We need our own 12 V sealed lead-acid battery for alarm panels, small UPS cabinets, boats and wheelchairs. The installers we sell to are tired of batteries that need topping up or weep acid when a boat heels. It should give at least 65 Ah over 20 hours and carry 40 A for as long as the charge lasts, in still air up to 40 °C. Nobody will ever service the inside, it must not leak when laid on its side, and the case plastic has to be UL 94 V-0.

It has to drop into existing bays, 265 x 172 mm with 240 mm of clear height, cables and bolts included. The ready-made cables fix the connections: 2 mm thick lugs with a 6.4 mm hole for M6, tightened to 5 N m. The two centres are 212 mm apart, 20 to 25 mm in from the front edge, with positive on the left as you face them. Keep it under 25 kg. Fitters carry batteries with a 20 mm webbing strap hooked on at both ends, and they jerk it, so allow for twice the weight.

Plan on 50,000 a year at a factory cost of $65 or less. Most of that will go on lead, so watch the number of pieces people have to handle. We're a battery works with our own moulding shop. Two limits: the toolmaker wants at least half a degree of draft on everything, ribs included, and we have no punch that reaches down into a deep, narrow moulding.

**Design reasoning**

Twelve volts from lead-acid means six cells in series. I rate each at 75 Ah and 45 A, to have something in hand over the 65 Ah and 40 A asked for. The other cases that size things are 40 A until the charge is gone, 5 N m on each terminal, gas pressure inside a closed box, and a jerk on the carrying strap. At about 21.3 kg, twice the weight is 420 N, or 210 N at each end.

No topping up and no leaking on its side rule out free liquid. Gelled acid would do, but it has to be mixed and filled before it sets. I soak the acid up in glass microfibre mat instead. The mat also separates the plates, and lets oxygen cross from positive to negative and recombine. It only works while it is pressed against the plates, and that governs most of the case.

**One row of cells, and a squeeze that survives draft**

The bay allows a body of 260 x 167 x 208 mm. Two rows of three cells would fit, but each plate would be about half as wide, so the same volume would need roughly twice as many plates. One row of six, with the plates parallel to the end walls, needs 54: four positives between five negatives in each cell. With the cost target in mind, the single row wins.

Plates are 148 x 166 mm. A pasted positive is 2.8 mm thick at its top and a negative 1.6 mm. The four positives in a cell hold about 212 cm³ of paste, which at 4 g/cm³ is 850 g, or 11.3 g per Ah. The battery takes 4.1 litres of acid of density 1.31, so a cell has some 366 g of H2SO4. At 3.66 g per Ah, 75 Ah uses 275 g, three quarters of it.

Each plate stands in its own folded mat, 1.5 mm thick when free, so a cell has 18 layers across it. Half a degree of draft makes the cell 2.9 mm narrower at the plates' feet than at their tops. Parallel plates would crush the mat below or leave it loose above. I let the paste take up the taper, 0.32 mm per plate, and every layer then sits at 1.14 mm, a 24% squeeze from top to foot.

The mats and the gas push outwards. The long walls are 3.2 mm thick, because a partition braces them every 41.2 mm. An end wall has no such help, and stiffness goes with the cube of thickness: at 3 mm it would bulge (5.9/3)³ = 7.6 times as far as at 5.9 mm. I make it 5.9 mm. My estimate is 0.9 mm of bulge at the middle for each 20 kPa, against 6.5 mm of total squeeze in the cell.

**Getting current through five partitions**

Alternate groups are turned round, so each positive strap faces the next cell's negative. With an even number of cells, both terminals come out at the front. Separate links over the partitions would add five pieces and need two joints each. I put upright tabs on the straps and resistance weld them in pairs through the partitions. No punch reaches in there, so the holes are moulded as 11 mm notches open to the top. The weld is 10 mm across, 79 mm², and carries 40 A at 0.5 A/mm².

The grids are punched from rolled lead-calcium strip, with tin in the positive. Only the positive corrodes, so it is 2 mm thick with 1.8 mm wires; the negative is 0.9 mm with 1.2 mm wires. Straps and posts are lead-tin, gravity cast directly on the lugs, which saves a separate joint at each plate.

An M6 thread cut in lead won't do. At 5 N m the bolt pulls about 5/(0.2 x 0.006) = 4.2 kN, which is at least 20 MPa of shear over 11 mm of thread, more than lead holds. So a turned, tinned brass insert, the same for both poles, is cast into each post. Its knurled 12 mm shank spreads the torque over 20 mm of lead at about 1 MPa. It stops 1 mm above the strap, so brass never meets acid. An O-ring squeezed 21% between post and lid, with coloured epoxy poured over it, stops acid creeping up.

**Closing the box and letting it breathe**

Container, lid and cover strip are injection moulded in V-0 ABS. The container has its partitions moulded in and all its cells open upwards. The welded tabs stand 7 mm above the rim, so a flat hot plate can't weld the lid on. The rim, partitions and tabs sit in epoxy-filled grooves and boxes under the lid instead.

Each cell has a valve: an EPDM cap with a 9.3 mm bore stretched over a 10 mm tube. The tube narrows slightly, so the stretch is about 7%. With a modulus near 2 MPa and a 0.8 mm wall at 5 mm radius, the skirt lifts at about 20 kPa. A porous disc pressed in 0.2 mm above the cap keeps flame out and the cap on. The gas then follows one duct in the lid to a notch at the rear of the cover strip.

For carrying, a separate handle would be more pieces to buy and fit. I mould a hooked slot into a lug at each end of the lid instead, which costs two slides in the mould. The strap pulls under a tongue 8.5 mm deep: 210 N x 7.25 mm / (5.2 x 8.5²/6) gives 24 MPa at the root. A web under the root leads the pull down to the glued rim.

I buy the bolts, spring and flat washers, O-rings and porous discs in standard sizes.

**Order of assembly**

1. Paste and cure the grids, fold a mat round each plate, and stack them.
2. Cast the straps on the lugs, and the end posts round the brass inserts.
3. Squeeze each group between shoes and push it into its cell. Its 36.8 mm foot enters a 40.1 mm mouth.
4. Weld the five pairs of tabs.
5. Fill the upturned lid's grooves with epoxy, lower the container in, and cure.
6. Fit the O-rings and pour the red and black seals.
7. Leak-test, fill with acid through the valve tubes, and give the first charge.
8. Fit the caps and discs, weld the strip on ultrasonically, and add washers and bolts.

**Check against the brief**

- Capacity, 65 Ah: to be tested. Paste and acid are sized for 75 Ah.
- 40 A lasting: not shown yet. The weld carries 0.5 A/mm², and the lug of an inner negative 10 A/(18 x 0.9 mm²) = 0.6 A/mm². At an estimated 6.5 milliohm the loss is 10 W, which the walls should shed with a rise of about 6 K; to be tested at 40 °C.
- No service: laid out for it, since the gas recombines, but the water lost over the battery's life has to be tested. No leak on its side: to be tested.
- V-0: the grade is rated for it; to be confirmed at our wall thicknesses.
- Bay: met as moulded; the bulge of the end walls in service is still open. The body is 260 x 167 mm in 265 x 172 mm, and stands 222 mm high over bolts tightened on a 2 mm lug, in 240 mm. Cables led back over the lid have 27 mm above the terminals.
- Connections: met. Centres are 212 mm apart and 21.5 mm from the front edge, with positive on the left. The bolt keeps 10.8 mm of thread under a 2 mm lug. The 5 N m is to be tested on cast posts.
- Mass under 25 kg: met at 21.3 kg. A piece-by-piece sum comes nearer 22.4 kg, which also passes but would raise the jerk to 220 N at each end; the first samples get weighed.
- Strap jerk: missed when the pull slips to the tongue's tip, otherwise to be tested. With the pull on the middle of the tongue, the root has room at 24 MPa, but its sharp edges may see about 40 MPa, close to what ABS bears. A pull at the very tip would double the root's stress to some 48 MPa, more than ABS bears, and could drop the battery on the fitter's feet. Before release each tongue, with the lug top it grows from, must stand 5 mm higher, level with the terminals: 220 N x 14.5 mm / (5.2 x 13.5²/6) then gives 20 MPa at the root, and some 34 MPa at its sharp edges. These sums take a pull straight up. A strap lifted by its middle also bends the tongues inwards, which has to be worked out, and the tongues thickened if they need it. The test must include a lift of 220 N at the tip, also with the inward pull that such a slant adds. Steady hanging gives half the load of a jerk, so the battery may be carried by the strap but not stored on it.
- $65: not costed. Lead, bought pieces and the handling of 54 plates and 54 mats must be priced at 50,000 a year before release. The single row of plates, the common terminal, one mat roll and the moulded lugs all serve it.
- Half a degree of draft on everything: missed in places. The main walls and partitions have it, but the lid's strap slots, post holes, ring and disc seats, gas duct and marks are straight, up to 9.5 mm deep. So are the container's weld notches, the crosses under the strip and the valve caps. Before the moulds are cut, every straight wall needs its half degree, which shifts it by 14.5 x tan 0.5° = 0.13 mm at most, beside the raised tongues; the ring, disc and cap fits have to be worked out again to suit. Neither this change nor the raised tongues are in the model yet: it still has the 8.5 mm tongues and the straight walls.
- No deep punch: met, with the open notches.

The weak spot still open is the end cells. With 20 kPa of gas on top of 20 kPa from the mats, I expect their squeeze to fall to about 21% on average and 17% at the middle (15% if a valve opens only at 34 kPa), and creep will lower it over the years. How far it falls, and how far the walls then bulge into the bay, has to be worked out and tested at 40 °C before release. If the mats come loose or the case jams in the bay, the end walls must be thicker, which would take the room from the plates.

design.py (build123d, millimetres) builds the pieces and their assembly, and ends with product, the parts list, where each made piece names the folder of its shop programs. Its other words: bodies: what moves as one, the first standing still; joins: how the copies of a body hold; joints: a tree, each at 0 in the pose drawn; springs: their two ends; order: each copy with the way it comes from, and how far; show: about six seconds of the product at work; comes_out: pulls right out; in_place: wound, tied or threaded where it sits; limbs: a latch, tab or flap that bends as part of its piece; yearly: how many are made in a year; spec: the ratings, loads, sizes and flows of such a product; tools: tool points with their payload; fills: oil, gas, sand, potting or vacuum in a vessel, not drawn.

FILE: design.py
"""12 V 75 Ah valve-regulated AGM lead-acid battery: six cells of four positive and five negative plates."""
from functools import cache
from math import radians, tan

from build123d import *


# Case
length, width, height, corner_r = 260, 167, 208, 5
draft = 0.5
cells, cell_pitch = 6, 41.2  # leaves end walls of 5.9 for the gas and the push of the mats

# Container; an inset is measured from the outline of the case
collar_z, seat_z = 175.5, 184
body_inset, collar_inset, foot_r = 1.2, 0.3, 2.5
rim_z, rim_inset, cell_inset, mouth_inset, lead_angle = 194, 2.2, 4.2, 5.4, 12
floor, partition, cell_r, root_r = 3.5, 1.1, 3, 1
weld_z, weld_d, notch_d = 193, 10, 11  # the cells are welded together through the partitions here

# Lid; its heights are measured from its lower edge
lid_h = height - seat_z
step_h, step_inset, top_r, edge_r = 13, 4.5, 4.5, 1
wall, skirt, lip_inset = 2.8, 1.8, 5.9
groove_h, groove_w, groove_wall, tab_box, glue_drop = 10.4, 2.5, 1.6, (16, 19), 1
blend_r, groove_r = skirt / 2, 1.2  # the inside corners under the lid, and the ends of its grooves
handle_w, handle_r, pocket_x, ledge_x, ledge_depth = 88, 2.5, 119.5, 117, 1.5
handle_t = 4.3
beam_t, beam_back, beam_r, web_t = 8.5, 0.8, 4, 4  # with a beam under it and a web at its root, a tongue bears twice its half of the weight
slot_front, slot_back, slot_x, slot_r = -12.5, 10.5, 124, 1.5
tongue_x, tongue_y, tongue_tip, mouth_y = 127.5, 2, 1, 15
mark_x, mark_d, mark_bar, mark_depth = 76, 12.5, 1.6, 0.8
well_d, well_outer, well_rim = 25.5, 30, 2
well_floor, well_draft = 8, 2
post_hole, post_lead = 18.5, 1.5  # the hole's cone draws the post to within 0.2 of its middle
ring_floor, ring_seat_d, ring_lead = 3.5, 22.7, 0.4  # squeezes the O-ring by 21%

# Cover strip and valves
strip_l, strip_w, strip_y, strip_r, strip_gap = 229, 30, 2.5, 1.5, 0.25
vent_w, vent_depth = 6, 0.6  # the notch at the strip's rear edge lets the gas out, and clears the vestige of the strip's gate
strip_t, boss_l, boss_w = 1.8, 8, 1
ridges, ridge_pitch, ridge_rows, ridge_l, ridge_w, ridge_h = 12, 19.5, 25, 5, 1, 0.6  # energy directors
trap_w, trap_depth = 2.5, 0.2  # grooves take the ridges' melt, so that the strip lands on the recess floor
duct_w, duct_depth = 3, 0.8  # leads the gas from all wells to the vent
disc_d, disc_t, disc_tight = 18, 3, 0.1  # a porous flame arrester is pressed into the mouth of each well
valve_pitch, valve_well_d, valve_floor, valve_wall = 41, 16, 10, 2.6
port_d, port_bore, port_top = 10, 6, 15.5
cap_bore, cap_wall, cap_skirt, cap_crown = 9.3, 0.8, 5.7, 1.5  # 0.6 tight on its tube; at 50 Shore A the skirt lifts at about 20 kPa
cap_bar_w, cap_bar_h = 2, 1.2  # a bar under the crown seats on the tube and leaves its mouth open to the skirt

# Plate groups
positives, plate_w, plate_h, plate_r = 4, 148, 166, 1
pos_t, neg_t, pos_grid_t, neg_grid_t = 2.8, 1.6, 2, 0.9  # pasted plates at their top edges, and bare grids
pos_wire, neg_wire = 1.8, 1.2  # only the positive grid corrodes
columns, rows, frame, top_bar, window_r = 7, 10, 2.5, 6, 1
lug_w, lug_in = 18, 2.5
mat_t, mat_w, mat_over = 1.5, 155, 3  # the cell squeezes the mats by 24% from top to foot
strap_z, strap_l, strap_w, strap_t, cast_draft = 177, 39.2, 24, 5, 1.5
tab_t, tab_w, tab_h, cast_r = 6, 17, 24, 1.5
electrode_d = 8
post_foot_d, post_top, post_draft, ring_bore, ring_cord = 18.2, 205, 1, 17.5, 3

# Terminals: ISO metric M6 x 1 inserts, for ISO 4017 bolts 10 across flats and cable lugs with a 6.4 hole
terminal_x, terminal_y, terminal_d, terminal_top = 106, 62, 16, 213
thread_d, thread_pitch, terminal_chamfer = 6, 1, 0.4
thread_depth, drill_depth, shank_d, shoulder_r = 14.5, 17.5, 12, 0.4
terminal_l = 30  # the shank cores the post down to its foot, so that the post freezes before the strap that feeds it
key_d, key_w, key_depth = 10, 2, 19  # a groove and a knurl key the shank into the post
seal_drop = 0.3  # epoxy stands this far below the brim of its well
bolt_l, head_af, head_h, bolt_lift = 16, 10, 4, 2
washer_bore, washer_d, washer_t = 6.4, 12, 1.6
spring_bore, spring_d, spring_t, spring_turn = 6.2, 11.8, 1.6, 0.97

# Places that follow from the sizes
cell_xs = [(i - (cells - 1) / 2) * cell_pitch for i in range(cells)]
valve_xs = [(i - (cells - 1) / 2) * valve_pitch for i in range(cells)]
plus_sides = [1 if i % 2 else -1 for i in range(cells)]
welds = [(x + cell_pitch / 2, -side * terminal_y) for x, side in zip(cell_xs[:-1], plus_sides)]
terminals = [(-terminal_x, -terminal_y), (terminal_x, -terminal_y)]
cell_size = (cell_pitch - partition, width - 2 * cell_inset)
plate_top = floor + mat_t + plate_h
plates = 2 * positives + 1
# The mould can't form ribs without draft, so the paste takes up the cell's taper, 0.3 a plate
plate_taper = 2 * draft / plates
group_t = cell_size[0] - 2 * (rim_z - plate_top) * tan(radians(draft))
squeezed_t = (group_t - positives * (pos_t + neg_t) - neg_t) / (2 * plates)
plate_pitch = pos_t + neg_t + 4 * squeezed_t
pos_xs = [(i - (positives - 1) / 2) * plate_pitch for i in range(positives)]
neg_xs = [(i - positives / 2) * plate_pitch for i in range(positives + 1)]
lug_h = strap_z + lug_in - plate_top
roof_h = lid_h - wall
recess_h = lid_h - strip_t
disc_h = recess_h - duct_depth - disc_t
cap_h = port_top + cap_bar_h
flange_h = terminal_top - post_top
bolt_z = terminal_top + washer_t + spring_t + bolt_lift
ON_BASE = (Align.CENTER, Align.CENTER, Align.MIN)
HANGING = (Align.CENTER, Align.CENTER, Align.MAX)


def inset(by):
    return length - 2 * by, width - 2 * by


def block(size, radius, start, end, taper=draft):
    """A rounded block that narrows from the height start to the height end."""
    with BuildPart() as part:
        with BuildSketch():
            RectangleRounded(*size, radius)
        extrude(amount=abs(end - start), taper=taper)
    return Location((0, 0, start), (0 if end > start else 180, 0, 0)) * part.part


def peg(d, start, end, taper=draft):
    """A round peg that narrows from the height start to the height end."""
    rise = abs(end - start)
    with BuildPart() as part:
        Cone(d / 2, d / 2 - rise * tan(radians(taper)), rise, align=ON_BASE)
    return Location((0, 0, start), (0 if end > start else 180, 0, 0)) * part.part


def top_edges(part):
    return part.edges().group_by(Axis.Z)[-1]


def bottom_edges(part):
    return part.edges().group_by(Axis.Z)[0]


def inside_corners(room):
    """The edges of a hollow, open below, at which the walls round it meet in a notch."""
    normals = {}
    for face in room.faces():
        for edge in face.edges():
            normals.setdefault(edge, []).append(face.normal_at(edge @ 0.5))
    notches = [edge for edge, pair in normals.items() if not room.is_inside(edge @ 0.5 + (pair[0] - pair[-1]) / 20, 0.01)]
    return ShapeList(notches).filter_by_position(Axis.Z, blend_r, lid_h)


@cache
def make_container():
    with BuildPart() as container:
        add(block(inset(body_inset), corner_r, collar_z, 0))
        fillet(bottom_edges(container), foot_r)
        add(block(inset(collar_inset), corner_r, seat_z, collar_z))
        add(block(inset(rim_inset), corner_r - rim_inset, seat_z, rim_z))
        with GridLocations(cell_pitch, 0, cells, 1):
            add(block(cell_size, cell_r, rim_z, floor), mode=Mode.SUBTRACT)
        fillet(container.faces().filter_by(Plane.XY).group_by(Axis.Z)[1].edges(), root_r)
        # The end walls thin to the rim over a lead-in
        throat = [side - 2 * (rim_z - seat_z) * tan(radians(draft)) for side in cell_size]
        with GridLocations(inset(mouth_inset)[0] - cell_size[0], 0, 2, 1):
            add(block(cell_size, cell_r, rim_z, seat_z), mode=Mode.SUBTRACT)
            add(block(throat, cell_r, seat_z, collar_z, lead_angle), mode=Mode.SUBTRACT)
        # No punch of the shop reaches in between the partitions, so their weld holes are open to the top
        with BuildSketch(*[Plane((x, y, weld_z), (0, 1, 0), (1, 0, 0)) for x, y in welds]):
            Circle(notch_d / 2)
            Rectangle(notch_d, notch_d, align=(Align.CENTER, Align.MIN))
        extrude(amount=partition, both=True, mode=Mode.SUBTRACT)
    return container.part


def recess_backing():
    return Pos(0, strip_y) * block((2 * pocket_x, strip_w + 2 * wall), strip_r, roof_h, recess_h - wall)


@cache
def glue_room():
    """The lid's grooves for rim and partitions, and its boxes round the welded tabs"""
    with BuildPart() as groove:
        add(block((groove_w, inset(step_inset + wall)[1]), groove_r, 0, roof_h))
        add(recess_backing(), mode=Mode.SUBTRACT)
        fillet(inside_corners(groove.part), blend_r)
    with BuildPart() as box:
        add(block(tab_box, cast_r, 0, roof_h))
        fillet(top_edges(box), blend_r)
    with BuildPart() as room:
        add(block(inset(skirt), corner_r - skirt, 0, groove_h))
        add(block(inset(lip_inset), cell_r, groove_h, 0), mode=Mode.SUBTRACT)
        fillet(top_edges(room), blend_r)
        with GridLocations(cell_pitch, 0, cells - 1, 1):
            add(block((groove_w, cell_size[1]), 0.5, 0, groove_h))
            add(groove.part)
        with Locations(*welds):
            add(box.part)
    return room.part


def handle_pocket():
    """The room under the roof of the right-hand lug."""
    with BuildPart() as pocket:
        with BuildSketch(Plane.YZ.offset(length / 2).shift_origin((length / 2, 0, (step_h + lid_h - handle_t) / 2))):
            RectangleRounded(handle_w - 2 * wall, lid_h - handle_t - step_h, edge_r)
        extrude(amount=pocket_x - length / 2, taper=2 * draft)
        # A loop of 20 mm webbing hooks under the tongue's beam; the web leads its pull down to the glued rim
        with BuildSketch(Plane.YZ.offset(pocket_x)) as support:
            Polygon((slot_front - web_t, 0), (slot_front, 0), (slot_front, lid_h - beam_t), (slot_back / 2, lid_h - beam_t),
                    (slot_back / 2, lid_h), (slot_front - web_t, lid_h), align=None)
            fillet(support.vertices().sort_by_distance((slot_front, lid_h - beam_t))[0], beam_r)
        extrude(amount=length / 2 - beam_back - pocket_x, taper=draft, mode=Mode.SUBTRACT)
    return pocket.part


@cache
def lid_outside():
    """The lid as seen from above, before it is hollowed."""
    with BuildPart() as lid:
        add(block(inset(0), corner_r, 0, step_h))
        fillet(top_edges(lid), edge_r)
        add(block(inset(step_inset), top_r, step_h, lid_h))
        add(block((length, handle_w), handle_r, 0, lid_h))
        fillet(top_edges(lid), edge_r)
        # Strap slots, each with a tongue, an entry notch and a ledge
        with BuildSketch(Plane.XY.offset(lid_h)) as slot:
            Polygon((pocket_x, slot_front), (slot_x, slot_front), (tongue_x, tongue_y), (tongue_x + tongue_tip, tongue_y + tongue_tip),
                    (length / 2, tongue_y), (length / 2, mouth_y), (tongue_x, slot_back), (pocket_x, slot_back), align=None)
            fillet(slot.vertices().group_by(Axis.Y)[0].sort_by(Axis.X)[-1], slot_r)
            mirror(about=Plane.YZ)
        extrude(amount=-beam_t - edge_r, mode=Mode.SUBTRACT)
        with Locations((0, (slot_front + slot_back) / 2, lid_h)), GridLocations(pocket_x + ledge_x, 0, 2, 1):
            Box(pocket_x - ledge_x, slot_back - slot_front, ledge_depth, align=HANGING, mode=Mode.SUBTRACT)
        ledges = lid.edges(Select.LAST).filter_by(Axis.Y).group_by(Axis.Z)[0].sort_by(Axis.X)
        fillet([ledges[0], ledges[-1]], edge_r)
        # Terminal wells with O-ring seats
        with Locations(*terminals):
            add(peg(well_outer, lid_h, lid_h + well_rim))
            add(peg(well_d, lid_h + well_rim, well_floor, well_draft), mode=Mode.SUBTRACT)
            with Locations((0, 0, well_floor)):
                CounterBoreHole(post_hole / 2, ring_seat_d / 2, well_floor - ring_floor, well_floor - post_lead)
            add(peg(ring_seat_d + 2 * ring_lead, well_floor, ring_floor, 30), mode=Mode.SUBTRACT)
        fillet(top_edges(lid).group_by(SortBy.LENGTH)[-1], edge_r)
        # Strip recess; under it, valve wells with arrester seats, and port tubes
        with Locations((0, strip_y)):
            add(block((strip_l + 2 * strip_gap, strip_w + 2 * strip_gap), strip_r + strip_gap, lid_h, recess_h), mode=Mode.SUBTRACT)
            with GridLocations(valve_pitch, 0, cells, 1):
                with Locations((0, 0, disc_h)):
                    Cylinder((disc_d - disc_tight) / 2, recess_h - disc_h, align=ON_BASE, mode=Mode.SUBTRACT)
                add(peg(disc_d + 2 * ring_lead, recess_h, disc_h, 35), mode=Mode.SUBTRACT)
                add(peg(valve_well_d, disc_h, valve_floor), mode=Mode.SUBTRACT)
                add(peg(port_d, valve_floor, port_top))
        fillet(lid.faces().filter_by(Plane.XY).filter_by_position(Axis.Z, valve_floor - 1, valve_floor + 1).edges(), blend_r)
        # Gas duct with its branch to the vent notch, and melt traps
        with Locations((0, strip_y, recess_h)):
            Box((cells - 1) * valve_pitch, duct_w, duct_depth, align=HANGING, mode=Mode.SUBTRACT)
            with Locations((0, 0, -duct_depth)):
                Box(vent_w, strip_w / 2 + strip_gap + vent_depth, duct_depth + strip_t, align=(Align.CENTER, Align.MIN, Align.MIN), mode=Mode.SUBTRACT)
            with GridLocations(0, ridge_rows, 1, 2):
                Box(strip_l - 2 * strip_r, trap_w, trap_depth, align=HANGING, mode=Mode.SUBTRACT)
        # Polarity marks
        with BuildSketch(Plane((0, -terminal_y, lid_h))):
            with GridLocations(2 * mark_x, 0, 2, 1):
                Circle(mark_d / 2)
                Rectangle(2 * mark_d, mark_bar, mode=Mode.SUBTRACT)
            with Locations((-mark_x, 0)):
                Rectangle(mark_bar, 2 * mark_d, mode=Mode.SUBTRACT)
        extrude(amount=-mark_depth, mode=Mode.SUBTRACT)
    return lid.part


@cache
def lid_inside():
    """The hollow under the lid, which leaves an even wall round each well, pocket and groove"""
    with BuildPart() as well:
        add(peg(well_outer, lid_h, 0, well_draft / 2))
        add(peg(well_outer + wall, roof_h, lid_h))
        fillet(well.faces().filter_by(Plane.XY).sort_by(Axis.Z)[1].inner_wires()[0].edges(), blend_r)
    with BuildPart() as room:
        add(block(inset(step_inset + wall), top_r - wall, 0, roof_h))
        add(recess_backing(), mode=Mode.SUBTRACT)
        with Locations((0, strip_y)), GridLocations(valve_pitch, 0, cells, 1):
            add(peg(valve_well_d + 2 * valve_wall, roof_h, valve_floor - valve_wall), mode=Mode.SUBTRACT)
        with GridLocations(length, 0, 2, 1):
            add(block((length - 2 * (pocket_x - wall), handle_w), handle_r, roof_h, groove_h), mode=Mode.SUBTRACT)
        with GridLocations(cell_pitch, 0, cells - 1, 1):
            add(block((groove_w + 2 * groove_wall, width), 1, roof_h, 0), mode=Mode.SUBTRACT)
        with Locations(*welds):
            add(block([side + 2 * groove_wall for side in tab_box], cast_r + groove_wall, roof_h, 0), mode=Mode.SUBTRACT)
        fillet(inside_corners(room.part), blend_r)
        with Locations((0, strip_y)), GridLocations(valve_pitch, 0, cells, 1):
            add(peg(port_bore, valve_floor - valve_wall, port_top))
        with Locations(*terminals):
            add(well.part, mode=Mode.SUBTRACT)
            add(peg(post_hole + 2 * post_lead, 0, post_lead, 45))
    return room.part


def make_lid():
    with BuildPart() as lid:
        add(lid_outside())
        add(lid_inside(), mode=Mode.SUBTRACT)
        add(glue_room(), mode=Mode.SUBTRACT)
        add([handle_pocket(), handle_pocket().mirror(Plane.YZ)], mode=Mode.SUBTRACT)
    return lid.part


def make_lid_seal():
    """Epoxy that is poured into the upturned lid"""
    with BuildPart() as seal:
        add(glue_room())
        split(bisect_by=Plane.XY.offset(glue_drop))
        with Locations((0, 0, -seat_z)):
            add(make_container(), mode=Mode.SUBTRACT)
        for way, half in ((-1, make_negative_strap()), (1, make_positive_strap())):
            with Locations(*[(x + way * cell_pitch / 2, y, strap_z - seat_z) for x, y in welds]):
                add(half, mode=Mode.SUBTRACT)
    return seal.part


def make_cover_strip():
    with BuildPart() as strip:
        add(block((strip_l, strip_w), strip_r, 0, strip_t))
        # Ridges, drawn as moulded: their tips melt in the ultrasonic weld
        with BuildSketch(*[Plane.YZ.offset((i - (ridges - 1) / 2) * ridge_pitch) for i in range(ridges)]), GridLocations(ridge_rows, 0, 2, 1):
            Polygon((-ridge_w / 2, 0), (0, -ridge_h), (ridge_w / 2, 0), align=None)
        extrude(amount=ridge_l / 2, both=True)
        # Crosses that keep the arresters down, and so the valve caps on
        with BuildSketch(), GridLocations(valve_pitch, 0, cells, 1):
            SlotOverall(boss_l, boss_w)
            SlotOverall(boss_l, boss_w, rotation=90)
        extrude(amount=-duct_depth)
    return strip.part


def make_flame_arrester():
    with BuildPart() as disc:
        Cylinder(disc_d / 2, disc_t, align=ON_BASE)
    return disc.part


def make_valve_cap():
    with BuildPart() as cap:
        with Locations((0, 0, cap_crown)):
            Cylinder(cap_bore / 2 + cap_wall, cap_skirt + cap_crown, align=HANGING)
        fillet(top_edges(cap), cap_wall)
        Cylinder(cap_bore / 2, cap_skirt, align=HANGING, mode=Mode.SUBTRACT)
        chamfer(bottom_edges(cap).sort_by(SortBy.LENGTH)[0], cap_wall / 2)
        Box(cap_bar_w, cap_bore + cap_wall, cap_bar_h, align=HANGING)
    return cap.part


def grid_outline():
    """Corners of a grid; its top edge lies on the x axis."""
    side, left, right = plate_w / 2, terminal_y - lug_w / 2, terminal_y + lug_w / 2
    return [(-side, -plate_h), (side, -plate_h), (side, 0), (right, 0), (right, lug_h), (left, lug_h), (left, 0), (-side, 0)]


def grid_windows(wire):
    """Size and centres of a grid's windows."""
    across, down = (plate_w - 2 * frame + wire) / columns, (plate_h - top_bar - frame + wire) / rows
    centres = [((i - (columns - 1) / 2) * across, wire / 2 - top_bar - (j + 0.5) * down) for j in range(rows) for i in range(columns)]
    return (across - wire, down - wire), centres


@cache
def grid(thick, wire):
    size, centres = grid_windows(wire)
    with BuildPart() as part:
        with BuildSketch() as outline:
            Polygon(*grid_outline(), align=None)
            fillet(outline.vertices(), plate_r)
            with Locations(*centres):
                RectangleRounded(*size, window_r, mode=Mode.SUBTRACT)
        extrude(amount=thick / 2, both=True)
    return part.part


def foot_t(thick):
    return thick - plate_h * tan(radians(plate_taper))


def paste(thick, bare_grid):
    """Active material: it fills the windows of its grid and thinly covers both faces."""
    with BuildPart() as part:
        with BuildSketch(Plane.YZ):
            Polygon((0, -thick / 2), (0, thick / 2), (-plate_h, foot_t(thick) / 2), (-plate_h, -foot_t(thick) / 2), align=None)
        extrude(amount=plate_w / 2, both=True)
        fillet(part.edges().filter_by(Axis.Z), plate_r)
        add(bare_grid, mode=Mode.SUBTRACT)
    return part.part


def make_positive_grid():
    return grid(pos_grid_t, pos_wire)


def make_negative_grid():
    return grid(neg_grid_t, neg_wire)


def make_positive_paste():
    """Four of these hold about 850 g of lead dioxide, over 11 g for each of the 75 Ah."""
    return paste(pos_t, make_positive_grid())


def make_negative_paste():
    return paste(neg_t, make_negative_grid())


def fold_r(thick):
    return (thick + foot_t(thick)) / 4 - (mat_t - squeezed_t) / 2


def wrap(thick):
    """A mat folded under a plate, at its free thickness; the plate's foot stands on the origin."""
    with BuildPart() as mat:
        with BuildSketch(Plane.XZ), Locations((0, fold_r(thick))):
            for radius, mode in ((fold_r(thick) + mat_t, Mode.ADD), (fold_r(thick), Mode.SUBTRACT)):
                Circle(radius, mode=mode)
                Rectangle(2 * radius, plate_h + mat_over - fold_r(thick), align=(Align.CENTER, Align.MIN), mode=mode)
        extrude(amount=mat_w / 2, both=True)
    return mat.part


def make_separator():
    return wrap(pos_t)


def make_negative_separator():
    return wrap(neg_t)


def fanned(dx):
    """The top edge of a plate in its group; the tapered plates stack with parallel gaps."""
    return Location((dx, 0, 0), (0, 2 * plate_taper * dx / plate_pitch, 0))


def lugs(way):
    """The lugs of a cell's positive (way -1) or negative (way 1) grids, seen from their strap."""
    places, thick = (pos_xs, pos_grid_t) if way < 0 else (neg_xs, neg_grid_t)
    with BuildPart() as part:
        with BuildSketch(*[Pos(0, 0, plate_top - strap_z) * fanned(dx) * Rot(90, 90, 0) for dx in places]):
            RectangleRounded(lug_w, lug_h, plate_r, align=(Align.CENTER, Align.MIN))
        extrude(amount=thick / 2, both=True)
    return part.part


def end_rebates(span):
    places = [Pos(0, 0, plate_top - strap_z) * fanned(way * neg_xs[-1]) * Pos(way * (neg_grid_t + tab_t) / 2, 0) for way in (-1, 1)]
    with BuildPart() as part:
        with Locations(*places):
            Box(tab_t, span, lug_h, align=ON_BASE)
    return part.part


@cache
def strap(way, post):
    """A bar as cast on the lugs, with a post round the terminal, or with an upright tab toward the next cell."""
    with BuildPart() as part:
        add(block((strap_l, strap_w), cast_r, 0, strap_t, cast_draft))
        if post:
            with Locations((way * (terminal_x - cell_xs[-1]), 0)):
                add(peg(post_foot_d, strap_t, post_top - strap_z, post_draft))
                add(Pos(0, 0, terminal_top - strap_z) * terminal_blank(), mode=Mode.SUBTRACT)
            back = part.faces().filter_by(Plane.XY).sort_by(Axis.Z)[1]
            fillet(back.inner_wires()[0].edges(), cast_r)
        else:
            add(block((strap_l, tab_w), cast_r, 0, tab_h, cast_draft))
            with BuildSketch(Plane.XZ) as relief:
                root = way * (strap_l / 2 - tab_t)
                Polygon((root, strap_t), (root + way * tab_h * tan(radians(cast_draft)), strap_t + tab_h),
                        (-way * strap_l, strap_t + tab_h), (-way * strap_l, strap_t), align=None)
                fillet(relief.vertices(), cast_r)
            extrude(amount=strap_w, both=True, mode=Mode.SUBTRACT)
        add(lugs(way), mode=Mode.SUBTRACT)
        if way > 0:
            add(end_rebates(2 * strap_w), mode=Mode.SUBTRACT)
    return part.part


@cache
def welded_strap(way):
    """The welder's electrode dents the tab and pushes a button half way through the partition."""
    lean = tan(radians(cast_draft))
    face, back = strap_l / 2 - (weld_z - strap_z) * lean, strap_l / 2 - tab_t + (weld_z - strap_z - strap_t) * lean
    dent = (cell_pitch / 2 - face) * (weld_d / electrode_d) ** 2
    with BuildPart() as part:
        add(strap(way, post=False))
        for x, d, mode in ((cell_pitch / 2, weld_d, Mode.ADD), (back + dent, electrode_d, Mode.SUBTRACT)):
            with BuildSketch(Plane((way * x, 0, weld_z - strap_z), z_dir=(-way, 0, 0))):
                Circle(d / 2)
            extrude(amount=tab_t / 2, mode=mode)
    return part.part


def make_positive_strap():
    return welded_strap(-1)


def make_negative_strap():
    return welded_strap(1)


def make_positive_post():
    return strap(-1, post=True)


def make_negative_post():
    return strap(1, post=True)


@cache
def terminal_blank():
    """The origin is the middle of the face that the cable lug bears on."""
    with BuildPart() as blank:
        Cylinder(terminal_d / 2, flange_h, align=HANGING)
        chamfer(top_edges(blank), terminal_chamfer)
        Cylinder(shank_d / 2, terminal_l, align=HANGING)
        fillet(blank.faces().filter_by(Plane.XY).sort_by(Axis.Z)[1].inner_wires()[0].edges(), shoulder_r)
        chamfer(bottom_edges(blank), terminal_chamfer)
        with BuildSketch(Plane.XY.offset(-key_depth)):
            Circle(terminal_d / 2)
            Circle(key_d / 2, mode=Mode.SUBTRACT)
        extrude(amount=key_w, mode=Mode.SUBTRACT)
    return blank.part


def make_terminal():
    with BuildPart() as terminal:
        add(terminal_blank())
        Hole((thread_d - thread_pitch) / 2, drill_depth)
        Hole(thread_d / 2, thread_depth)
    return terminal.part


def make_terminal_seal():
    with BuildPart() as seal:
        add(peg(well_d, lid_h + well_rim, well_floor, well_draft))
        split(bisect_by=Plane.XY.offset(lid_h + well_rim - seal_drop), keep=Keep.BOTTOM)
        Hole(terminal_d / 2)
        add(peg(post_foot_d, strap_z + strap_t - seat_z, post_top - seat_z, post_draft), mode=Mode.SUBTRACT)
    return seal.part


def make_o_ring():
    with BuildPart() as ring:
        Torus((ring_bore + ring_cord) / 2, ring_cord / 2)
    return ring.part


def make_washer():
    with BuildPart() as washer:
        Cylinder(washer_d / 2, washer_t, align=ON_BASE)
        Hole(washer_bore / 2)
    return washer.part


def make_spring_washer():
    radius = (spring_d + spring_bore) / 4
    with BuildPart() as washer:
        with BuildLine():
            Helix(bolt_lift / spring_turn, bolt_lift, radius)
        with BuildSketch(Plane.XZ), Locations((radius, spring_t / 2)):
            Rectangle((spring_d - spring_bore) / 2, spring_t)
        sweep(is_frenet=True)
    return washer.part


def make_bolt():
    with BuildPart() as bolt:
        with BuildSketch():
            RegularPolygon(head_af / 2, 6, major_radius=False)
        extrude(amount=head_h)
        Cone(head_af / 2 + head_h / tan(radians(30)), head_af / 2 - 0.2, head_h, align=ON_BASE, mode=Mode.INTERSECT)
        Cylinder(thread_d / 2, bolt_l, align=HANGING)
        chamfer(bottom_edges(bolt), 0.6 * thread_pitch)
    return bolt.part


def plate_places(offsets, way):
    """Plates stand across their cells, and the lugs change sides from cell to cell."""
    return [Pos(x, 0, plate_top) * fanned(dx) * Rot(90, 90 * way * side, 0) for x, side in zip(cell_xs, plus_sides) for dx in offsets]


def mat_places(offsets):
    return [Pos(x, 0, plate_top) * fanned(dx) * Pos(0, 0, -plate_h) for x in cell_xs for dx in offsets]


if __name__ == "__main__":
    positive_paste, negative_paste = make_positive_paste(), make_negative_paste()
    separator, negative_separator = make_separator(), make_negative_separator()
    plus_straps = [Location((x, side * terminal_y, strap_z)) for x, side in zip(cell_xs, plus_sides)]
    minus_straps = [Location((x, -side * terminal_y, strap_z)) for x, side in zip(cell_xs, plus_sides)]
    assembly = Compound(children=[
        Location((0, 0, 0)) * make_container(),  # Container-1
        *[place * make_positive_grid() for place in plate_places(pos_xs, 1)],  # Positive grid
        *[place * positive_paste for place in plate_places(pos_xs, 1)],  # Positive paste
        *[place * make_negative_grid() for place in plate_places(neg_xs, -1)],  # Negative grid
        *[place * negative_paste for place in plate_places(neg_xs, -1)],  # Negative paste
        *[place * separator for place in mat_places(pos_xs)],  # Separator
        *[place * negative_separator for place in mat_places(neg_xs)],  # Negative separator
        plus_straps[0] * make_positive_post(),  # Positive post-1
        *[place * make_positive_strap() for place in plus_straps[1:]],  # Positive strap
        *[place * make_negative_strap() for place in minus_straps[:-1]],  # Negative strap
        minus_straps[-1] * make_negative_post(),  # Negative post-1
        Location((0, 0, seat_z)) * make_lid(),  # Lid-1
        Location((0, 0, seat_z)) * make_lid_seal(),  # Lid seal-1
        *[Location((x, strip_y, seat_z + cap_h)) * make_valve_cap() for x in valve_xs],  # Valve cap
        *[Location((x, strip_y, seat_z + disc_h)) * make_flame_arrester() for x in valve_xs],  # Flame arrester
        Location((0, strip_y, height - strip_t)) * make_cover_strip(),  # Cover strip-1
        *[Location((x, y, seat_z + ring_floor + ring_cord / 2)) * make_o_ring() for x, y in terminals],  # O-ring
        *[Location((x, y, terminal_top)) * make_terminal() for x, y in terminals],  # Terminal
        Location((*terminals[0], seat_z)) * make_terminal_seal(),  # Red seal-1
        Location((*terminals[1], seat_z)) * make_terminal_seal(),  # Black seal-1
        *[Location((x, y, terminal_top)) * make_washer() for x, y in terminals],  # Washer
        *[Location((x, y, terminal_top + washer_t)) * make_spring_washer() for x, y in terminals],  # Spring washer
        Location((*terminals[0], bolt_z)) * make_bolt(),  # Bolt-1
        Location((*terminals[1], bolt_z), (0, 0, 30)) * make_bolt(),  # Bolt-2
    ])

UP, RIGHT = [0, 0, 1], [1, 0, 0]
PLUS = ["Positive post-1", *[f"Positive strap-{n}" for n in range(1, cells)]]
MINUS = [*[f"Negative strap-{n}" for n in range(1, cells)], "Negative post-1"]
POLES = [(1, "plus", PLUS[0], "Red seal-1"), (2, "minus", MINUS[-1], "Black seal-1")]
VALVES = [f"valve {n + 1}" for n in range(cells)]
skirt_swing = 15
tight = 360 * bolt_lift / thread_pitch
out = -360 * (terminal_top + bolt_l - bolt_z) / thread_pitch


def numbers(cell, count):
    return range(cell * count + 1, (cell + 1) * count + 1)


def group_joins(cell):
    """The strap is cast on the lugs."""
    sets = (("Positive", positives, PLUS[cell]), ("Negative", positives + 1, MINUS[cell]))
    return [join for kind, count, bar in sets for n in numbers(cell, count)
            for join in ([f"{kind} paste-{n}", f"{kind} grid-{n}", "glue"], [bar, f"{kind} grid-{n}", "overmould"])]


def plate_steps(kind, mat, n):
    """Paste a plate and lay it in its folded mat."""
    pasting = [{"put": [f"{kind} grid-{n}"]}, {"put": [f"{kind} paste-{n}"], "in_place": "poured"}]
    return [{"put": [f"{mat}-{n}"], "from": RIGHT, "travel": 20}, {"group": f"{kind} plate {n}", "steps": pasting},
            {"put": [f"@{kind} plate {n}"], "from": UP, "travel": 180}]


def group_steps(cell):
    """Stack a cell's plates and mats, cast the straps on, and push the group into its cell between two squeezing shoes."""
    first, *negatives = numbers(cell, positives + 1)
    steps = plate_steps("Negative", "Negative separator", first)
    for p, n in zip(numbers(cell, positives), negatives):
        steps += plate_steps("Positive", "Separator", p) + plate_steps("Negative", "Negative separator", n)
    steps += [{"put": [f"Terminal-{n}"], "from": UP, "travel": 20} for n, _, post, _ in POLES if post in (PLUS[cell], MINUS[cell])]
    steps.append({"put": [PLUS[cell], MINUS[cell]], "from": UP, "travel": 50})
    return [{"group": f"cell {cell + 1}", "steps": steps}, {"put": [f"@cell {cell + 1}"], "from": UP, "travel": 200}]


product = {
    "name": "12 V 75 Ah VRLA AGM battery",
    "yearly": 50000,
    "pieces": {
        "Container": {"folder": "container", "material": "ABS V0", "finish": "black plastic"},
        "Lid": {"folder": "lid", "material": "ABS V0", "finish": "black plastic"},
        "Cover strip": {"folder": "cover_strip", "material": "ABS V0", "finish": "black plastic"},
        "Valve cap": {"folder": "valve_cap", "material": "rubber EPDM", "finish": "black rubber"},  # 50 Shore A
        "Positive grid": {"folder": "positive_grid", "material": "copper", "finish": "lead grey"},
        "Negative grid": {"folder": "negative_grid", "material": "copper", "finish": "lead grey"},
        "Positive paste": {"folder": "positive_paste", "material": "castable refractory ceramic", "finish": "#4a2f22 plastic"},
        "Negative paste": {"folder": "negative_paste", "material": "castable refractory ceramic", "finish": "#80848a plastic"},
        "Separator": {"folder": "separator", "material": "felt", "finish": "white felt"},
        "Negative separator": {"folder": "negative_separator", "material": "felt", "finish": "white felt"},
        "Positive strap": {"folder": "positive_strap", "material": "brass CC754S", "finish": "lead grey"},
        "Negative strap": {"folder": "negative_strap", "material": "brass CC754S", "finish": "lead grey"},
        "Positive post": {"folder": "positive_post", "material": "brass CC754S", "finish": "lead grey"},
        "Negative post": {"folder": "negative_post", "material": "brass CC754S", "finish": "lead grey"},
        "Terminal": {"folder": "terminal", "material": "brass C360", "finish": "tin"},
        "Lid seal": {"folder": "lid_seal", "material": "cast epoxy", "finish": "#b8a070 plastic"},
        "Red seal": {"folder": "terminal_seal", "material": "cast epoxy", "finish": "#a81418 plastic"},
        "Black seal": {"folder": "terminal_seal", "material": "cast epoxy", "finish": "black plastic"},
        "Flame arrester": {"bought": f"flame arrester disc for batteries, sintered porous PE, {disc_d} x {disc_t}", "material": "HDPE",
                           "finish": "white plastic", "grams": 0.4},
        "O-ring": {"bought": f"ORING {ring_bore}x{ring_cord}", "material": "rubber EPDM"},
        "Washer": {"bought": "ISO7089 M6", "material": "stainless steel 304", "finish": "stainless steel"},
        "Spring washer": {"bought": "spring lock washer DIN 127 B6", "material": "stainless spring steel 301", "finish": "stainless steel", "grams": 1},
        "Bolt": {"bought": "ISO4017 M6x16", "material": "stainless steel 304", "finish": "stainless steel"},
    },
    "bodies": {"case": ["Container-1"], "plus bolt": ["Bolt-1"], "minus bolt": ["Bolt-2"]},
    "joins": [
        *[join for cell in range(cells) for join in group_joins(cell)],
        *[[minus, plus, "weld"] for minus, plus in zip(MINUS, PLUS[1:])],  # resistance spot welds between cooled jaws
        ["Lid seal-1", "Lid-1", "glue"],
        ["Lid seal-1", "Container-1", "glue"],
        *[["Lid seal-1", bar, "glue"] for bar in PLUS[1:] + MINUS[:-1]],
        *[[f"Valve cap-{n + 1}", "Lid-1", "press"] for n in range(cells)],  # stretched on, and kept there by the arrester
        *[[f"Flame arrester-{n + 1}", "Lid-1", "press"] for n in range(cells)],
        ["Cover strip-1", "Lid-1", "weld"],  # ultrasonic spots
        *[[post, f"Terminal-{n}", "overmould"] for n, _, post, _ in POLES],
        *[[seal, other, "glue"] for n, _, post, seal in POLES for other in ("Lid-1", post, f"Terminal-{n}")],
    ],
    "joints": [{"name": pole, "type": "screw", "on": "case", "moves": f"{pole} bolt", "at": [*terminals[n - 1], terminal_top], "axis": [0, 0, -1],
                "pitch": thread_pitch, "range": [out, tight], "comes_out": True} for n, pole, _, _ in POLES],
    # A lock washer lies loose: it presses over the last two turns only, and stops the bolt when flat
    "springs": [{"copy": f"Spring washer-{n}", "from": ["case", [*terminals[n - 1], terminal_top + washer_t]],
                 "to": [f"{pole} bolt", [*terminals[n - 1], bolt_z]]} for n, pole, _, _ in POLES],
    "limbs": [{"name": valve, "of": f"Valve cap-{n + 1}", "box": [[port_bore / 3, -port_d, -port_d], [port_d, port_d, -0.1]],
               "at": [valve_xs[n] + (cap_bore + cap_wall) / 2, strip_y, seat_z + cap_h], "axis": [0, -1, 0], "range": [0, skirt_swing]} for n, valve in enumerate(VALVES)],
    "order": [
        {"put": ["Container-1"]},
        *[step for cell in range(cells) for step in group_steps(cell)],
        # With all six groups boxed, the welder's jaws straddle each partition and join the tabs
        {"put": ["Lid-1"], "from": UP, "travel": 30},
        {"put": ["Lid seal-1"], "in_place": "poured"},
        {"put": ["O-ring-1", "O-ring-2"], "from": UP, "travel": 30},
        {"put": ["Red seal-1", "Black seal-1"], "in_place": "poured"},
        # The acid goes in through the port tubes, and the first charge is given, before the caps go on
        *[{"put": [f"{piece}-{n + 1}" for n in range(cells)], "from": UP, "travel": 20} for piece in ("Valve cap", "Flame arrester")],
        {"put": ["Cover strip-1"], "from": UP, "travel": 20},
        *[{"put": [f"{piece}-1", f"{piece}-2"], "from": UP, "travel": 20} for piece in ("Washer", "Spring washer", "Bolt")],
    ],
    "show": [{"move": {"plus": tight}, "seconds": 1.5}, {"move": {"minus": tight}, "seconds": 1.5},
             *[{"move": dict.fromkeys(VALVES, angle), "seconds": 0.7} for angle in (skirt_swing, 0)],
             {"move": {"plus": 0, "minus": 0}, "seconds": 1.5}],
    # Sulfuric acid of density 1.31, soaked up by mats and pastes; 75 Ah use three quarters of it
    "fills": [{"in": "Container-1", "of": "electrolyte", "litres": 4.1}],
    "spec": {
        "size": [length, width, bolt_z + head_h], "grams": 21300,
        "volts": 12, "amp_hours": 75, "amps": 45, "hz": 0, "ka": 2, "watts_lost": 13, "cooling": "AN",
        "mates": [["Terminal-1", "M6"], ["Terminal-2", "M6"], ["Bolt-1", "stud M6"], ["Bolt-2", "stud M6"]],
        "swap": {"pull": UP, "grip": "Lid-1", "release": "minus", "live": False, "tools": True},  # both bolts free it, minus first
        "flows": [{"of": "air", "bar": 0.2, "in": [valve_xs[0], strip_y, seat_z + valve_floor],
                   "out": [valve_xs[0] + (port_d + valve_well_d) / 4, strip_y, seat_z + cap_h],
                   "open": {VALVES[0]: skirt_swing}, "shut": {VALVES[0]: 0}},
                  # Past the arrester's pores, it follows the duct to the vent
                  {"of": "air", "bar": 0.2, "in": [valve_xs[0] + valve_well_d / 2, strip_y, seat_z + recess_h - duct_depth / 2],
                   "out": [0, strip_y + (strip_w + strip_gap + vent_depth) / 2, height - strip_t / 2]}],
        "loads": [{"joint": "plus", "newton_metres": 5}, {"joint": "minus", "newton_metres": 5},
                  {"in": "Container-1", "bar": 0.34},  # the highest pressure at which a valve opens
                  # A snatch at the carrying strap: twice the weight, on the middles of the two tongues
                  *[{"on": "Lid-1", "newtons": 210, "way": UP, "at": [x, (slot_front + tongue_y) / 2, height - beam_t]} for x in (-tongue_x, tongue_x)]],
    },
}
